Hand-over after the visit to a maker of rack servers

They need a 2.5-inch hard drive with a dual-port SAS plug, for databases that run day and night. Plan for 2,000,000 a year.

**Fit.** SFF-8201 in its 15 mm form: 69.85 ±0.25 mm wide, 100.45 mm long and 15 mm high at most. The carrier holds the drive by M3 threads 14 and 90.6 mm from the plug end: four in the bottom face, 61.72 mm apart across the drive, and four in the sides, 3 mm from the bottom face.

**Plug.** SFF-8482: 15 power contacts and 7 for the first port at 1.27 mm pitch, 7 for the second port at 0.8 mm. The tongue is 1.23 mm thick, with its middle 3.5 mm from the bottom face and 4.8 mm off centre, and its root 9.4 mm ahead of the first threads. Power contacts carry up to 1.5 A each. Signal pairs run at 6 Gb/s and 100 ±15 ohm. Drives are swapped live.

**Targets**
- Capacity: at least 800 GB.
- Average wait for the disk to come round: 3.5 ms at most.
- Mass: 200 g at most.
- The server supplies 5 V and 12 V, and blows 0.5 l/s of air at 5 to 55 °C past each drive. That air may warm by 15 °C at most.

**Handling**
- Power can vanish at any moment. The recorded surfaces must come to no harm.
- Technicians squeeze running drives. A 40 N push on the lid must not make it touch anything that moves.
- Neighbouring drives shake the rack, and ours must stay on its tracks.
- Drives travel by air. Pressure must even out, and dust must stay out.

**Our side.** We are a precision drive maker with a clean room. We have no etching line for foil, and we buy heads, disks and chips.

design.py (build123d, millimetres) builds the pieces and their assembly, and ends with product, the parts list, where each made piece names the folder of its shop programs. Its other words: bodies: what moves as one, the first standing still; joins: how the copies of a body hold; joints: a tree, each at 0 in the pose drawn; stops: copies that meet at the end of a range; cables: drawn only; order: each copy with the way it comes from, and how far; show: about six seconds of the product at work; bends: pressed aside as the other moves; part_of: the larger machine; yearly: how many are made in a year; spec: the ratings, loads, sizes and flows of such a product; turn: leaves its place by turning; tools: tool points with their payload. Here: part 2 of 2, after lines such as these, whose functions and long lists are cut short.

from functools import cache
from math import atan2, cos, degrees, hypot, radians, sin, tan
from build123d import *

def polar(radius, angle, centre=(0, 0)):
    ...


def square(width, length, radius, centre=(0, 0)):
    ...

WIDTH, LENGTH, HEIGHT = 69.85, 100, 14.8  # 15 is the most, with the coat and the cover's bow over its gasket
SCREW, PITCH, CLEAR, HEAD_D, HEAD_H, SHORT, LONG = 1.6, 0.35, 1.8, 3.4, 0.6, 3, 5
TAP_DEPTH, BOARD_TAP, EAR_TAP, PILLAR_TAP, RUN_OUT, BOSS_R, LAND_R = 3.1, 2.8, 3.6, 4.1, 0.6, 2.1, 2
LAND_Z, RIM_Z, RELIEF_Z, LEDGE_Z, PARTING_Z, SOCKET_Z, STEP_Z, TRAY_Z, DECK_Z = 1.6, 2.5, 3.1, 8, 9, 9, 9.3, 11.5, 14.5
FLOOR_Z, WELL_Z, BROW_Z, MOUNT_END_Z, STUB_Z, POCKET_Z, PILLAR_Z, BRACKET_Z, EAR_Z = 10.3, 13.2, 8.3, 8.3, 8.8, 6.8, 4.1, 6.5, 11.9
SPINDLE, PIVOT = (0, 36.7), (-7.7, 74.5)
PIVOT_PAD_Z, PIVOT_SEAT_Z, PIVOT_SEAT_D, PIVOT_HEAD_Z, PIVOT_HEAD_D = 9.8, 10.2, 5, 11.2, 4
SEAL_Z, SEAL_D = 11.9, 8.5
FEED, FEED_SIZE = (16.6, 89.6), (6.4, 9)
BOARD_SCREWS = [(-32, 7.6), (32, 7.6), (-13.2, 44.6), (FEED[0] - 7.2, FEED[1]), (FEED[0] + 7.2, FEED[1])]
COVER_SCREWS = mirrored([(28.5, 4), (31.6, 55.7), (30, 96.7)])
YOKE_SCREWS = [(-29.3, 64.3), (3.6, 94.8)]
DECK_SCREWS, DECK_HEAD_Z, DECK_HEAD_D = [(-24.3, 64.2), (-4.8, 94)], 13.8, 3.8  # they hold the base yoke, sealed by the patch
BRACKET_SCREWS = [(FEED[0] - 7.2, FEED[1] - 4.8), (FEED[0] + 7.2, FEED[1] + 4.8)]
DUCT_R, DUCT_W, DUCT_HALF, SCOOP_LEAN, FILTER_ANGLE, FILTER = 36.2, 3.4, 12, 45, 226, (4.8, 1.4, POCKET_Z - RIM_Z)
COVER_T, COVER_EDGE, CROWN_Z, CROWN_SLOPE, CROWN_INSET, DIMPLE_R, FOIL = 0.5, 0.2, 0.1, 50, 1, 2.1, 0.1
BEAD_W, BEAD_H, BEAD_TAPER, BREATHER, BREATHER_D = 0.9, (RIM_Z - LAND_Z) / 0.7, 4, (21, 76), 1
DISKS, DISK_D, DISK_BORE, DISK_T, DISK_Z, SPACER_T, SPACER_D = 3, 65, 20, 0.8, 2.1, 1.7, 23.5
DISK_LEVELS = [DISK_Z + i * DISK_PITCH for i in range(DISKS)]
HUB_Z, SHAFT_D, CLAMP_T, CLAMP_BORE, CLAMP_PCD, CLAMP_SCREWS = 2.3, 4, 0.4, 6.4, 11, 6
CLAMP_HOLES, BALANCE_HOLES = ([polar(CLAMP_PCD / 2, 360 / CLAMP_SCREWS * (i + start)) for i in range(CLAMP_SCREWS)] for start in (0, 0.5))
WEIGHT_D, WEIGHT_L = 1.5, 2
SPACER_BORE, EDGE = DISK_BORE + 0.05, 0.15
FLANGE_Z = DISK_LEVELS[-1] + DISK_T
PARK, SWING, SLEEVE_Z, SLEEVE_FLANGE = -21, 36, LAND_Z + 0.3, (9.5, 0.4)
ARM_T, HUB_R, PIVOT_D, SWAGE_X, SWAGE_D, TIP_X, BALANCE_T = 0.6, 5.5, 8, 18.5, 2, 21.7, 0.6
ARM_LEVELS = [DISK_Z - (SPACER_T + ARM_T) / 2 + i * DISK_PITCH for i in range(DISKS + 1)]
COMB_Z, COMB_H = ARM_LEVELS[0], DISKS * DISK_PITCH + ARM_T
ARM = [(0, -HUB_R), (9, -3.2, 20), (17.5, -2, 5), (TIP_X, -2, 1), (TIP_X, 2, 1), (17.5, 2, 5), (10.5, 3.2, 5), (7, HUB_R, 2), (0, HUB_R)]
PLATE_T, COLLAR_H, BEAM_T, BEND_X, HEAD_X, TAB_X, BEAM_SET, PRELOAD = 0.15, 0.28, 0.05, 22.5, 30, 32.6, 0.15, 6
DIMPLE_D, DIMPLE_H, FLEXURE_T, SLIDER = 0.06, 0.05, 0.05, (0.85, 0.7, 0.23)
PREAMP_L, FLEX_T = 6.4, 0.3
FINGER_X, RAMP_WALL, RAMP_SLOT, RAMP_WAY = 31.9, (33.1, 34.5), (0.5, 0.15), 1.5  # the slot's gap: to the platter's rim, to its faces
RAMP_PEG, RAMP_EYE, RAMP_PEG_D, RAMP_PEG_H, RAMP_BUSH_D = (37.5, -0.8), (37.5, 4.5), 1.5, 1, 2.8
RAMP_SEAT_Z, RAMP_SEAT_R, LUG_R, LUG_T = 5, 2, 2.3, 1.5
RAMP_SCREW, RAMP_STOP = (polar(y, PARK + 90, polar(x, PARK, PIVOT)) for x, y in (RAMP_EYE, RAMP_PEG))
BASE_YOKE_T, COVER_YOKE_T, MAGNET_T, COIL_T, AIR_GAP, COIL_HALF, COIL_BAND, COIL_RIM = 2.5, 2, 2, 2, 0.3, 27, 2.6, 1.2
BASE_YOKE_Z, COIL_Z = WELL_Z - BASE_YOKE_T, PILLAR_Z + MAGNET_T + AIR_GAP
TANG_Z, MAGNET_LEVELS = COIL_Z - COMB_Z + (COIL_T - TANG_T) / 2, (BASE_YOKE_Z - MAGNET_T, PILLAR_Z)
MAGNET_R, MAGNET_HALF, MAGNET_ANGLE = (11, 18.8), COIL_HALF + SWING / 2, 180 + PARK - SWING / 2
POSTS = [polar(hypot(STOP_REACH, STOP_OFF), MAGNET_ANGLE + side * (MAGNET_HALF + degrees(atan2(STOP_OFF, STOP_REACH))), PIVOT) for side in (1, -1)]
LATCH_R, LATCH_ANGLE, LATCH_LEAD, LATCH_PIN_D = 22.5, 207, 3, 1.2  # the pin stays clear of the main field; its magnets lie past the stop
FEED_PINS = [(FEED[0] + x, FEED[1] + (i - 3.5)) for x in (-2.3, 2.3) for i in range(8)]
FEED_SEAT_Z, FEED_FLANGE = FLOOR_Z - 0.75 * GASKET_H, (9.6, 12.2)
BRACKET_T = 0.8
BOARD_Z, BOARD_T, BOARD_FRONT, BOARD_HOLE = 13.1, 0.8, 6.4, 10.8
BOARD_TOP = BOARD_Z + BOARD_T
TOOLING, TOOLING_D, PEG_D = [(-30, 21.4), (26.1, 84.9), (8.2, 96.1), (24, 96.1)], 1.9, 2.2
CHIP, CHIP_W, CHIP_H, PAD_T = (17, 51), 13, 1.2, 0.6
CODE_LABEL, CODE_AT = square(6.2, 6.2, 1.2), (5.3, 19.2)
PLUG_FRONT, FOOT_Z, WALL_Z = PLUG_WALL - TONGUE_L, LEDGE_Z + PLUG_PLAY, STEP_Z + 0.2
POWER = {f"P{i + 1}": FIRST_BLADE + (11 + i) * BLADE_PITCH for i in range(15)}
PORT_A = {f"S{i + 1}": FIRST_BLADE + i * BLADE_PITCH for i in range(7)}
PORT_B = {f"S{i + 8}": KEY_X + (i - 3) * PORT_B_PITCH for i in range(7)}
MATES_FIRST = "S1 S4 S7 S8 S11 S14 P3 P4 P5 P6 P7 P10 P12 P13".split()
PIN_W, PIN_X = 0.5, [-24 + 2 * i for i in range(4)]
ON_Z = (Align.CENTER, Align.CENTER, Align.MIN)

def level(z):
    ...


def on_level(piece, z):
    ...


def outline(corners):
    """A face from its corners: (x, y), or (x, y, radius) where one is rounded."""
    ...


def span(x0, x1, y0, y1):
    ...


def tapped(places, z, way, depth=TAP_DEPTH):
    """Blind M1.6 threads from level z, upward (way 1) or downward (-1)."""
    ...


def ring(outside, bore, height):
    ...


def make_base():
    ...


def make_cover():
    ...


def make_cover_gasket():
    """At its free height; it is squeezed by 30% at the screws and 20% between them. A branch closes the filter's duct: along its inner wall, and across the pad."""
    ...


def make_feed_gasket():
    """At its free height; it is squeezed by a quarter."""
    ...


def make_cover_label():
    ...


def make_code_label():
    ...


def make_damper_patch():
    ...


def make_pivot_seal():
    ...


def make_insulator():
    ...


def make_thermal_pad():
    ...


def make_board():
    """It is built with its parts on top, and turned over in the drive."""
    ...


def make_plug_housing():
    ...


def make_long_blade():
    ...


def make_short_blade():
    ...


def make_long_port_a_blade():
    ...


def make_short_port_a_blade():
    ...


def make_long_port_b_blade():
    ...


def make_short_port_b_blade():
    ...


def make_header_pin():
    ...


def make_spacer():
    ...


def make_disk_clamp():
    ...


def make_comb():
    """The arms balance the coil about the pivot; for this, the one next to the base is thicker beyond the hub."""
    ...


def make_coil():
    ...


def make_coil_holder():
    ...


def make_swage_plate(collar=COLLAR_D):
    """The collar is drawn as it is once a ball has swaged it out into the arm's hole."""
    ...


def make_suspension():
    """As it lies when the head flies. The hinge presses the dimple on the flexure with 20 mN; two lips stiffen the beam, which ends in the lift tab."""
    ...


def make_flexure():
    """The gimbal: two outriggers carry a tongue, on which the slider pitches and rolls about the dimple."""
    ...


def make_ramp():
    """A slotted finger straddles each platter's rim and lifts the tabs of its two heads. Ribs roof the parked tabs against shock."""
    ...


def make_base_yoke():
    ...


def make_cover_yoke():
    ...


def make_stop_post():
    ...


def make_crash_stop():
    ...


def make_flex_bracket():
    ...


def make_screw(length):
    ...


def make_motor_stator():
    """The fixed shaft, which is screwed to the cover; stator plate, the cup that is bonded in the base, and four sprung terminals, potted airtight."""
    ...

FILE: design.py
def make_motor_hub():
    """A pilot centres the clamp; the holes between the threads take the balance weights."""
    seat, pilot, bore = DISK_BORE / 2 - 0.01, CLAMP_BORE / 2 - 0.02, SHAFT_D / 2 + 0.02
    section = [(bore, HUB_Z - CLAMP_T), (pilot, HUB_Z - CLAMP_T), (pilot, HUB_Z), (seat - EDGE, HUB_Z), (seat, HUB_Z + EDGE), (seat, FLANGE_Z),
               (SPACER_D / 2, FLANGE_Z), (SPACER_D / 2, FLANGE_Z + 0.9), (8.3, FLANGE_Z + 0.9), (8.3, 6.5), (bore, 6.5)]
    with BuildPart() as hub:
        with BuildSketch(Plane.XZ):
            add(outline(section))
        revolve(axis=Axis.Z)
        tapped(CLAMP_HOLES, HUB_Z, 1)
        with Locations(*[(*hole, HUB_Z) for hole in BALANCE_HOLES]):
            Cylinder(WEIGHT_D / 2 - 0.01, WEIGHT_L + 1, align=ON_Z, mode=Mode.SUBTRACT)
    return hub.part

def make_pivot_shaft():
    foot = COMB_Z + COMB_H + SLEEVE_FLANGE[1] + 0.05
    with BuildPart() as shaft:
        with Locations((0, 0, LAND_Z)):
            Cylinder(SHAFT_D / 2, PIVOT_SEAT_Z - LAND_Z, align=ON_Z)
        with Locations((0, 0, foot)):
            Cylinder(PIVOT_SEAT_D / 2 - 0.01, PIVOT_SEAT_Z - foot, align=ON_Z)
        tapped([(0, 0)], LAND_Z, 1)
        tapped([(0, 0)], PIVOT_SEAT_Z, -1)
    return shaft.part


def make_pivot_sleeve():
    """The comb seats on its flange, which sets the height of the heads."""
    with BuildPart() as sleeve:
        with Locations((0, 0, SLEEVE_Z)):
            Cylinder(PIVOT_D / 2 - 0.01, COMB_Z + COMB_H - SLEEVE_Z, align=ON_Z)
        chamfer(on_level(sleeve, SLEEVE_Z), 0.2)
        with Locations((0, 0, COMB_Z + COMB_H)):
            Cylinder(SLEEVE_FLANGE[0] / 2, SLEEVE_FLANGE[1], align=ON_Z)
        Hole(SHAFT_D / 2 + 0.02)
    return sleeve.part


def make_magnet():
    with BuildPart() as magnet:
        with BuildSketch() as sector:
            Circle(MAGNET_R[1])
            Circle(MAGNET_R[0], mode=Mode.SUBTRACT)
            add(outline([(0, 0), polar(40, -MAGNET_HALF), polar(40, MAGNET_HALF)]), mode=Mode.INTERSECT)
            fillet(sector.vertices().filter_by(lambda v: abs(v.Y) > 1), 1)
        extrude(amount=MAGNET_T)
    return magnet.part


def make_feed_through():
    """Flange, a block that passes the floor, a peg for the board, and sixteen sprung contacts."""
    with BuildPart() as feed:
        extrude(level(BRACKET_Z) * outline(square(*FEED_FLANGE, 2)), FEED_SEAT_Z - BRACKET_Z)
        extrude(level(FEED_SEAT_Z) * outline(square(FEED_SIZE[0] - 0.2, FEED_SIZE[1] - 0.2, 1)), BOARD_Z - 0.4 - FEED_SEAT_Z)
        with Locations((0, 0, FEED_SEAT_Z)):
            Cylinder(PEG_D / 2, BOARD_TOP - FEED_SEAT_Z, align=ON_Z)
            with Locations(*[(x - FEED[0], y - FEED[1]) for x, y in FEED_PINS]):
                Box(0.6, 0.4, BOARD_Z - FEED_SEAT_Z, align=ON_Z)
    return feed.part


def make_preamplifier():
    with BuildPart() as preamp:
        extrude(level(0.4) * span(0, PREAMP_L, HUB_R, HUB_R + FLEX_T), COMB_H - 0.8)
        extrude(level(2.3) * span(1.5, 4, HUB_R, HUB_R + 0.8), 4)
    return preamp.part


def block(*size):
    with BuildPart() as piece:
        Box(*size, align=ON_Z)
    return piece.part


def at(place, z=0, turn=0):
    return Location((*place, z), (0, 0, turn))


def from_below(places, z):
    return [Location((x, y, z), (180, 0, 0)) for x, y in places]


ARM_FRAME = at(PIVOT, 0, PARK)
# Two heads a platter: each frame lies on an arm's face, with its z toward the platter
HEAD_FACES = [face for low, high in zip(ARM_LEVELS, ARM_LEVELS[1:]) for face in ((low + ARM_T, 1), (high, -1))]
HEAD_FRAMES = [ARM_FRAME * Location((0, 0, z), (90 - 90 * way, 0, 0)) for z, way in HEAD_FACES]
HINGE = Pos(BEND_X, 0, 0) * Rot(0, -BEAM_SET, 0) * Pos(-BEND_X, 0, 0)
SLIDER_Z = PLATE_T + BEAM_T + DIMPLE_H + FLEXURE_T + (HEAD_X - BEND_X) * tan(radians(BEAM_SET))

if __name__ == "__main__":
    screw, long_screw, platter, spacer = make_screw(SHORT), make_screw(LONG), ring(DISK_D, DISK_BORE + 0.02, DISK_T), make_spacer()
    plate, beam, flexure, slider = make_swage_plate(), make_suspension(), make_flexure(), block(*SLIDER)
    magnet, post, stop = make_magnet(), make_stop_post(), make_crash_stop()
    long_blade, short_blade, pin = make_long_blade(), make_short_blade(), make_header_pin()
    long_a, short_a, long_b, short_b = make_long_port_a_blade(), make_short_port_a_blade(), make_long_port_b_blade(), make_short_port_b_blade()
    assembly = Compound(children=[
        Location() * make_base(),  # Base-1
        Location() * make_cover(),  # Cover-1
        at((0, 0), LAND_Z) * make_cover_gasket(),  # Cover gasket-1
        Location() * make_cover_label(),  # Cover label-1
        *[place * screw for place in from_below(COVER_SCREWS + [PIVOT, SPINDLE], LAND_Z - COVER_T)],  # Screw
        *[at(place, BOARD_TOP) * screw for place in BOARD_SCREWS[2:]],  # Screw
        *[at(SPINDLE) * place * screw for place in from_below(CLAMP_HOLES, HUB_Z - CLAMP_T)],  # Screw
        *[place * screw for place in from_below(BRACKET_SCREWS, BRACKET_Z - BRACKET_T)],  # Screw
        at(PIVOT, PIVOT_HEAD_Z) * screw,  # Screw
        *[at(place, DECK_HEAD_Z) * screw for place in DECK_SCREWS],  # Screw
        *[place * long_screw for place in from_below(YOKE_SCREWS, PILLAR_Z - COVER_YOKE_T) + from_below([RAMP_SCREW], RAMP_SEAT_Z - LUG_T)],  # Long screw
        *[at(place, BOARD_TOP) * long_screw for place in BOARD_SCREWS[:2]],  # Long screw
        at(BREATHER, CROWN_Z + COVER_T) * ring(9, 0, 2),  # Breather filter-1
        at(polar(DUCT_R + 0.2, FILTER_ANGLE, SPINDLE), RIM_Z, FILTER_ANGLE) * block(*FILTER),  # Recirculation filter-1
        at(SPINDLE) * make_motor_stator(),  # Motor stator-1
        at(SPINDLE) * make_motor_hub(),  # Motor hub-1
        *[at(SPINDLE, z) * platter for z in DISK_LEVELS],  # Platter
        *[at(SPINDLE, z + DISK_T) * spacer for z in DISK_LEVELS[:-1]],  # Spacer
        at(SPINDLE, HUB_Z - CLAMP_T) * make_disk_clamp(),  # Disk clamp-1
        *[at(SPINDLE) * at(hole, HUB_Z) * ring(WEIGHT_D, 0, WEIGHT_L) for hole in BALANCE_HOLES[::3]],  # Balance weight
        at(PIVOT) * make_pivot_shaft(),  # Pivot shaft-1
        at(PIVOT) * make_pivot_sleeve(),  # Pivot sleeve-1
        at(PIVOT, COMB_Z, PARK) * make_comb(),  # Comb-1
        at(PIVOT, COMB_Z, PARK) * make_preamplifier(),  # Preamplifier-1
        at(PIVOT, COIL_Z, PARK) * make_coil(),  # Voice coil-1
        at(PIVOT, COIL_Z, PARK) * make_coil_holder(),  # Coil holder-1
        at(polar(LATCH_R, LATCH_ANGLE + PARK, PIVOT), COIL_Z) * ring(LATCH_PIN_D, 0, COIL_T),  # Latch pin-1
        *[at(polar(LATCH_R, LATCH_ANGLE + PARK + LATCH_LEAD, PIVOT), z) * ring(3, 0, MAGNET_T) for z in MAGNET_LEVELS],  # Latch magnet
        *[frame * plate for frame in HEAD_FRAMES],  # Swage plate
        *[frame * Location((0, 0, PLATE_T)) * beam for frame in HEAD_FRAMES],  # Suspension
        *[frame * Location((0, 0, PLATE_T + BEAM_T)) * HINGE * flexure for frame in HEAD_FRAMES],  # Flexure
        *[frame * Location((HEAD_X, 0, SLIDER_Z)) * slider for frame in HEAD_FRAMES],  # Head
        ARM_FRAME * make_ramp(),  # Ramp-1
        at(RAMP_SCREW, RAMP_SEAT_Z - LUG_T) * ring(RAMP_BUSH_D, CLEAR, LUG_T),  # Ramp bush-1
        at((0, 0), BASE_YOKE_Z) * make_base_yoke(),  # Base yoke-1
        at((0, 0), PILLAR_Z - COVER_YOKE_T) * make_cover_yoke(),  # Cover yoke-1
        *[at(PIVOT, z, MAGNET_ANGLE) * magnet for z in MAGNET_LEVELS],  # Magnet
        *[at(place, PILLAR_Z) * post for place in POSTS],  # Stop post
        *[at(place, PILLAR_Z + 0.2) * stop for place in POSTS],  # Crash stop
        at(FEED) * make_feed_through(),  # Feed-through-1
        at(FEED, FEED_SEAT_Z) * make_feed_gasket(),  # Feed gasket-1
        at((0, 0), BRACKET_Z - BRACKET_T) * make_flex_bracket(),  # Flex bracket-1
        at(PIVOT, SEAL_Z) * make_pivot_seal(),  # Pivot seal-1
        at((0, 0), DECK_Z) * make_damper_patch(),  # Damper patch-1
        at((0, 0), TRAY_Z) * make_insulator(),  # Insulator-1
        at(CHIP, TRAY_Z) * make_thermal_pad(),  # Thermal pad-1
        Location((0, 0, BOARD_TOP), (0, 180, 0)) * make_board(),  # Board-1
        at(CHIP, BOARD_Z - CHIP_H) * block(CHIP_W, CHIP_W, CHIP_H),  # Controller-1
        at(CODE_AT, BOARD_TOP) * make_code_label(),  # Code label-1
        Location() * make_plug_housing(),  # Plug housing-1
        *[at((x, 0)) * long_blade for name, x in POWER.items() if name in MATES_FIRST],  # Long blade
        *[at((x, 0)) * short_blade for name, x in POWER.items() if name not in MATES_FIRST],  # Short blade
        *[at((x, 0)) * long_a for name, x in PORT_A.items() if name in MATES_FIRST],  # Long port A blade
        *[at((x, 0)) * short_a for name, x in PORT_A.items() if name not in MATES_FIRST],  # Short port A blade
        *[at((x, 0)) * long_b for name, x in PORT_B.items() if name in MATES_FIRST],  # Long port B blade
        *[at((x, 0)) * short_b for name, x in PORT_B.items() if name not in MATES_FIRST],  # Short port B blade
        *[at((x, 0), BOARD_Z - PIN_W) * pin for x in PIN_X],  # Header pin
    ])


def copies(name, last, first=1):
    return [f"{name}-{i}" for i in range(first, last + 1)]


def made(name, material, finish, **more):
    return {name: {"folder": name.lower().replace(" ", "_"), "material": material, "finish": finish, **more}}


def bought(name, what, material, finish, grams, **more):
    return {name: {"bought": what, "material": material, "finish": finish, "grams": grams, **more}}


def thread(male, start, length):
    return {"male": male, "d": SCREW, "pitch": PITCH, "from": list(start), "to": [*start[:2], start[2] + length]}


def put(names, way, travel=20):
    return {"put": [names] if isinstance(names, str) else names, "from": way, "travel": travel}


def on_arm(x, y, z, heading):
    return ["actuator", list((ARM_FRAME * Location((x, y, z))).position), [*polar(1, PARK + heading), 0]]


def lead(d, finish, *through):
    return {"d": d, "finish": finish, "through": list(through)}


ABOVE, BELOW, BEHIND = [0, 0, 1], [0, 0, -1], [0, 1, 0]
FLEX, FLEX_Y = "#d9861c plastic", HUB_R + FLEX_T / 2
HEADS = 2 * DISKS
TOP_ROW = copies("Long blade", 8) + copies("Short blade", 7) + copies("Long port A blade", 3) + copies("Short port A blade", 4)
CONTACTS = TOP_ROW + copies("Long port B blade", 3) + copies("Short port B blade", 4) + copies("Header pin", 4)
MOTOR = "spindle motor, brushless three-phase, fluid bearing, 12 V 4 W 10000 rpm"
PIVOT_UNIT = "pivot cartridge 8 x 8.6 with two preloaded ball bearings"

product = {
    "name": "2.5-inch SAS hard drive",
    "yearly": 2000000,
    "part_of": "server",
    "pieces": {
        **made("Base", "aluminium A380", "black paint"),  # the paint is an electrocoat
        **made("Cover", "stainless steel 304", "stainless steel"),
        **made("Cover gasket", "rubber EPDM", "black rubber"),  # 30 Shore A, moulded in place on the cover
        **made("Feed gasket", "rubber EPDM", "black rubber"),
        **made("Cover label", "PET", "white plastic"),
        **made("Code label", "PET", "white plastic"),
        **made("Damper patch", "PET", "white plastic"),
        **made("Pivot seal", "PET", "white plastic"),
        **made("Insulator", "PET", "black plastic"),
        **made("Thermal pad", "silicone", "grey rubber"),
        **made("Board", "FR4", "#3f8a63 plastic"),
        **made("Plug housing", "PPS-GF40", "#4b4d55 plastic"),
        **made("Long blade", "brass C260", "gold"),
        **made("Short blade", "brass C260", "gold"),
        **made("Long port A blade", "brass C260", "gold"),
        **made("Short port A blade", "brass C260", "gold"),
        **made("Long port B blade", "brass C260", "gold"),
        **made("Short port B blade", "brass C260", "gold"),
        **made("Header pin", "phosphor bronze", "gold"),
        **made("Spacer", "aluminium 6061-T6", "aluminium"),
        **made("Disk clamp", "stainless spring steel 301", "stainless steel", flexible=True),
        **made("Comb", "aluminium 6061-T6", "aluminium"),
        **made("Coil holder", "PPS-GF40", "black plastic"),
        **made("Swage plate", "stainless steel 304", "stainless steel"),
        **made("Suspension", "stainless spring steel 301", "stainless steel", flexible=True),
        **made("Flexure", "stainless spring steel 301", "stainless steel", flexible=True),
        **made("Ramp", "acetal (POM)", "#e0902f plastic"),
        **made("Base yoke", "steel DC01", "nickel"),
        **made("Cover yoke", "steel DC01", "nickel"),
        **made("Stop post", "cold-heading steel C10C", "nickel"),
        **made("Crash stop", "rubber FKM", "black rubber"),
        **made("Flex bracket", "stainless steel 304", "stainless steel"),
        **bought("Screw", "flat six-lobe head screw M1.6 x 3", "stainless steel", "stainless steel", 0.09, threads=[thread(True, (0, 0, 0), -SHORT)]),
        **bought("Long screw", "flat six-lobe head screw M1.6 x 5", "stainless steel", "stainless steel", 0.12, threads=[thread(True, (0, 0, 0), -LONG)]),
        **bought("Motor stator", MOTOR, "stainless steel", "stainless steel", 8.5, threads=[thread(False, (0, 0, LAND_Z), TAP_DEPTH)]),
        **bought("Motor hub", MOTOR, "stainless steel", "stainless steel", 12, threads=[thread(False, (*hole, HUB_Z), TAP_DEPTH) for hole in CLAMP_HOLES]),
        **bought("Platter", "magnetic platter 65 x 20 x 0.8, 300 GB", "aluminium", "chrome", 6.5),
        **bought("Pivot shaft", PIVOT_UNIT, "stainless steel", "stainless steel", 0.8,
                 threads=[thread(False, (0, 0, LAND_Z), TAP_DEPTH), thread(False, (0, 0, PIVOT_SEAT_Z), -TAP_DEPTH)]),
        **bought("Pivot sleeve", PIVOT_UNIT, "stainless steel", "stainless steel", 1.7),
        **bought("Head", "read-write head on a femto slider", "ceramic", "black plastic", 0.001),
        **bought("Ramp bush", "compression limiter 2.8 x 1.8 x 1.5", "stainless steel", "stainless steel", 0.04),
        **bought("Balance weight", "balance pin 1.5 x 2, from a graded set", "stainless steel", "stainless steel", 0.03),
        **bought("Voice coil", "self-bonded voice coil, 165 turns of copper-clad aluminium, 8 ohm, 12 V", "aluminium", "copper", 0.6),
        **bought("Preamplifier", "six-channel head preamplifier on its flex circuit, 5 V 0.3 W", "polyimide", FLEX, 0.1),
        **bought("Feed-through", "sealed compression connector, 16 ways, on the flex circuit", "PPS", "#3b3b42 plastic", 0.9),
        **bought("Magnet", "neodymium arc magnet N48, two poles, nickel-plated", "neodymium", "nickel", 2.7),
        "Latch magnet": {"bought": "MAGNET 3x2"},
        **bought("Latch pin", "dowel pin 1.2 x 2, magnetic stainless", "stainless steel", "stainless steel", 0.02),
        **bought("Controller", "SAS drive controller chip, BGA 13 x 13, 1.2 V 1.3 W", "epoxy", "black plastic", 0.4),
        **bought("Breather filter", "adhesive breather filter 9 x 2, membrane and carbon", "PET", "white plastic", 0.1),
        **bought("Recirculation filter", "electret fibre filter pad", "felt", "white felt", 0.01),
    },
    "bodies": {
        "frame": ["Base-1"],
        "spindle": ["Motor hub-1", "Disk clamp-1", *copies("Platter", DISKS), *copies("Spacer", DISKS - 1), *copies("Screw", 17, 12), *copies("Balance weight", 2)],
        "actuator": ["Pivot sleeve-1", "Comb-1", "Preamplifier-1", "Voice coil-1", "Coil holder-1", "Latch pin-1",
                     *copies("Swage plate", HEADS), *copies("Suspension", HEADS), *copies("Flexure", HEADS), *copies("Head", HEADS)],
    },
    "joins": [
        *[[name, "Base-1", "glue"] for name in ("Motor stator-1", "Damper patch-1", "Pivot seal-1", "Insulator-1")],
        ["Thermal pad-1", "Base-1", "glue"],  # it clings by its own tack, and the controller squeezes it
        *[[name, "Cover-1", "glue"] for name in ("Cover label-1", "Breather filter-1")], ["Cover gasket-1", "Cover-1", "overmould"],
        ["Code label-1", "Board-1", "glue"], ["Controller-1", "Board-1", "solder"],
        *[[f"{name}-{i}", yoke, "glue"] for name in ("Magnet", "Latch magnet") for i, yoke in ((1, "Base yoke-1"), (2, "Cover yoke-1"))],
        ["Pivot sleeve-1", "Comb-1", "glue"], ["Preamplifier-1", "Comb-1", "glue"], ["Recirculation filter-1", "Base-1", "press"],
        *[["Coil holder-1", name, "overmould"] for name in ("Comb-1", "Voice coil-1", "Latch pin-1")],
        *[[f"Stop post-{i}", name, "press"] for i in (1, 2) for name in (f"Crash stop-{i}", "Cover yoke-1")],
        *[[name, "Motor hub-1", "press"] for name in copies("Balance weight", 2)], ["Ramp bush-1", "Ramp-1", "press"],
        *[join for i in range(1, HEADS + 1) for join in (
            [f"Swage plate-{i}", "Comb-1", "press"], [f"Suspension-{i}", f"Swage plate-{i}", "weld"],
            [f"Flexure-{i}", f"Suspension-{i}", "weld"], [f"Head-{i}", f"Flexure-{i}", "glue"])],
        *[join for name in CONTACTS for join in ([name, "Plug housing-1", "press"], [name, "Board-1", "solder"])],
    ],
    "joints": [
        {"name": "spin", "type": "hinge", "on": "frame", "moves": "spindle", "at": [*SPINDLE, DISK_Z], "axis": BELOW},
        # The coil's current holds the heads on a track; the latch magnets hold them parked
        {"name": "seek", "type": "hinge", "on": "frame", "moves": "actuator", "at": [*PIVOT, COIL_Z], "axis": BELOW, "range": [0, SWING]},
    ],
    "stops": [{"joint": "seek", "at": 0, "between": ["Coil holder-1", "Crash stop-1"]},
              {"joint": "seek", "at": SWING, "between": ["Coil holder-1", "Crash stop-2"]}],
    "bends": [[name, "Ramp-1"] for name in copies("Suspension", HEADS)],
    "cables": [
        *[lead(0.15, "copper", on_arm(-9.2, 3.5, z, 10), on_arm(-4.5, 4.3, z + lift, 15), on_arm(0.2, FLEX_Y, z + lift, 0))
          for z, lift in ((COIL_Z, -0.1), (COIL_Z + COIL_T, 0.1))],
        *[lead(0.1, FLEX, on_arm(HEAD_X, SLIDER[1] / 2, z + way * (SLIDER_Z + 0.1), 100), on_arm(HEAD_X - 1.5, 1.5, z + way * SLIDER_Z, 170),
               on_arm(BEND_X, 2.15, z, 180), on_arm(ARM[5][0], 2.15, z - way * 0.2, 170), on_arm(PREAMP_L - 0.1, FLEX_Y, z - way * 0.2, 170)) for z, way in HEAD_FACES],
        *[lead(0.5, FLEX, on_arm(PREAMP_L - 1, HUB_R + FLEX_T, z, 45), ["frame", [10, 75, z], [1, 0, 0]],
               ["frame", [FEED[0] - 2, FEED[1] - FEED_FLANGE[1] / 2, z], BEHIND]) for z in (7, 7.5, 8, 8.5)],
    ],

    "order": [
        {"put": ["Base-1"]},
        put(["Motor stator-1", "Motor hub-1"], BELOW),
        # The platters are pushed against the hub 120 degrees apart, so that their play cancels; a balancer then picks the weights and their holes
        *[put(name, BELOW) for name in ("Platter-3", "Spacer-2", "Platter-2", "Spacer-1", "Platter-1", "Disk clamp-1")],
        put(copies("Screw", 17, 12), BELOW), put(copies("Balance weight", 2), BELOW),
        {"group": "base magnet", "steps": [{"put": ["Base yoke-1"]}, put(["Magnet-1", "Latch magnet-1"], BELOW)]},
        put("@base magnet", BELOW), put(copies("Screw", 22, 21), ABOVE),
        {"group": "ramp", "steps": [{"put": ["Ramp-1"]}, put("Ramp bush-1", BELOW)]},
        {"put": ["@ramp"], "path": [[*polar(RAMP_WAY, PARK + 90), 0], [0, 0, -20]]},  # it slides over the platters until its peg meets the slot's end
        put("Long screw-3", BELOW),
        *[{"group": f"gimbal {i}", "steps": [{"put": [f"Swage plate-{i}"]}, *[put(f"{name}-{i}", ABOVE if i % 2 else BELOW) for name in ("Suspension", "Flexure", "Head")]]}
          for i in range(1, HEADS + 1)],
        {"group": "head stack", "steps": [
            {"put": ["Comb-1"]}, put("Voice coil-1", BELOW), put("Latch pin-1", BELOW), put("Coil holder-1", BELOW),  # moulded in place
            *[{"put": [f"@gimbal {i}"], "path": [[0, 0, 0.35 if i % 2 else -0.35], [*polar(20, PARK), 0]]} for i in range(1, HEADS + 1)],
            put("Preamplifier-1", [*polar(1, PARK + 90), 0]), put(["Pivot shaft-1", "Pivot sleeve-1"], ABOVE)]},
        {**put("@head stack", BELOW), "turn": {"at": [*PIVOT, 0], "axis": ABOVE, "angle": 9}},  # a tool spreads the heads until they are on the ramp
        put("Screw-20", ABOVE),
        {"group": "cover magnet", "steps": [{"put": ["Cover yoke-1"]}, put(copies("Stop post", 2), ABOVE), put(copies("Crash stop", 2), ABOVE),
                                            put(["Magnet-2", "Latch magnet-2"], ABOVE)]},
        put("@cover magnet", BELOW), put(copies("Long screw", 2), BELOW),
        *[put(name, BELOW) for name in ("Feed gasket-1", "Feed-through-1", "Flex bracket-1", "Recirculation filter-1")],
        put(copies("Screw", 19, 18), BELOW),
        {"group": "lid", "steps": [{"put": ["Cover-1"]}, put(["Cover gasket-1", "Breather filter-1"], ABOVE)]},
        put("@lid", BELOW), put(copies("Screw", 8), BELOW), put("Cover label-1", BELOW),
        put(["Pivot seal-1", "Damper patch-1", "Insulator-1"], ABOVE), put("Thermal pad-1", ABOVE),
        {"group": "plug", "steps": [{"put": ["Plug housing-1"]}, put(TOP_ROW, BEHIND), *[put(name, BEHIND) for name in CONTACTS[len(TOP_ROW):]]]},
        {"group": "electronics", "steps": [{"put": ["Board-1"]}, put("Controller-1", BELOW), put("@plug", BELOW), put("Code label-1", ABOVE)]},
        put("@electronics", ABOVE), put(copies("Screw", 11, 9) + copies("Long screw", 5, 4), ABOVE),
    ],
    "show": [{"move": {"spin": 720}, "seconds": 1.5}, {"move": {"spin": 1800, "seek": SWING - 1}, "seconds": 1.2},
             {"move": {"spin": 2520, "seek": 10}, "seconds": 0.8}, {"move": {"spin": 3240, "seek": 28}, "seconds": 0.8},
             {"move": {"spin": 4320, "seek": 0}, "seconds": 1.7}],
    "spec": {
        "size": [LENGTH - PLUG_FRONT, WIDTH, HEIGHT],
        "grams": 176,
        "volts": 12, "watts": 8,  # a second supply of 5 V feeds the preamplifier
        "mates": [["Base-1", "drive 2.5"]],
        "swap": {"pull": BEHIND, "grip": "Base-1", "tools": True},  # four M3 screws hold it in the carrier, whose lever draws it from the bay
        "air": {"in": BEHIND, "watts": 8, "rise": 15, "m_s": 1.5},
        "amps": {"Long blade-1": 1.5, "Short blade-1": 1.5},
    },
}
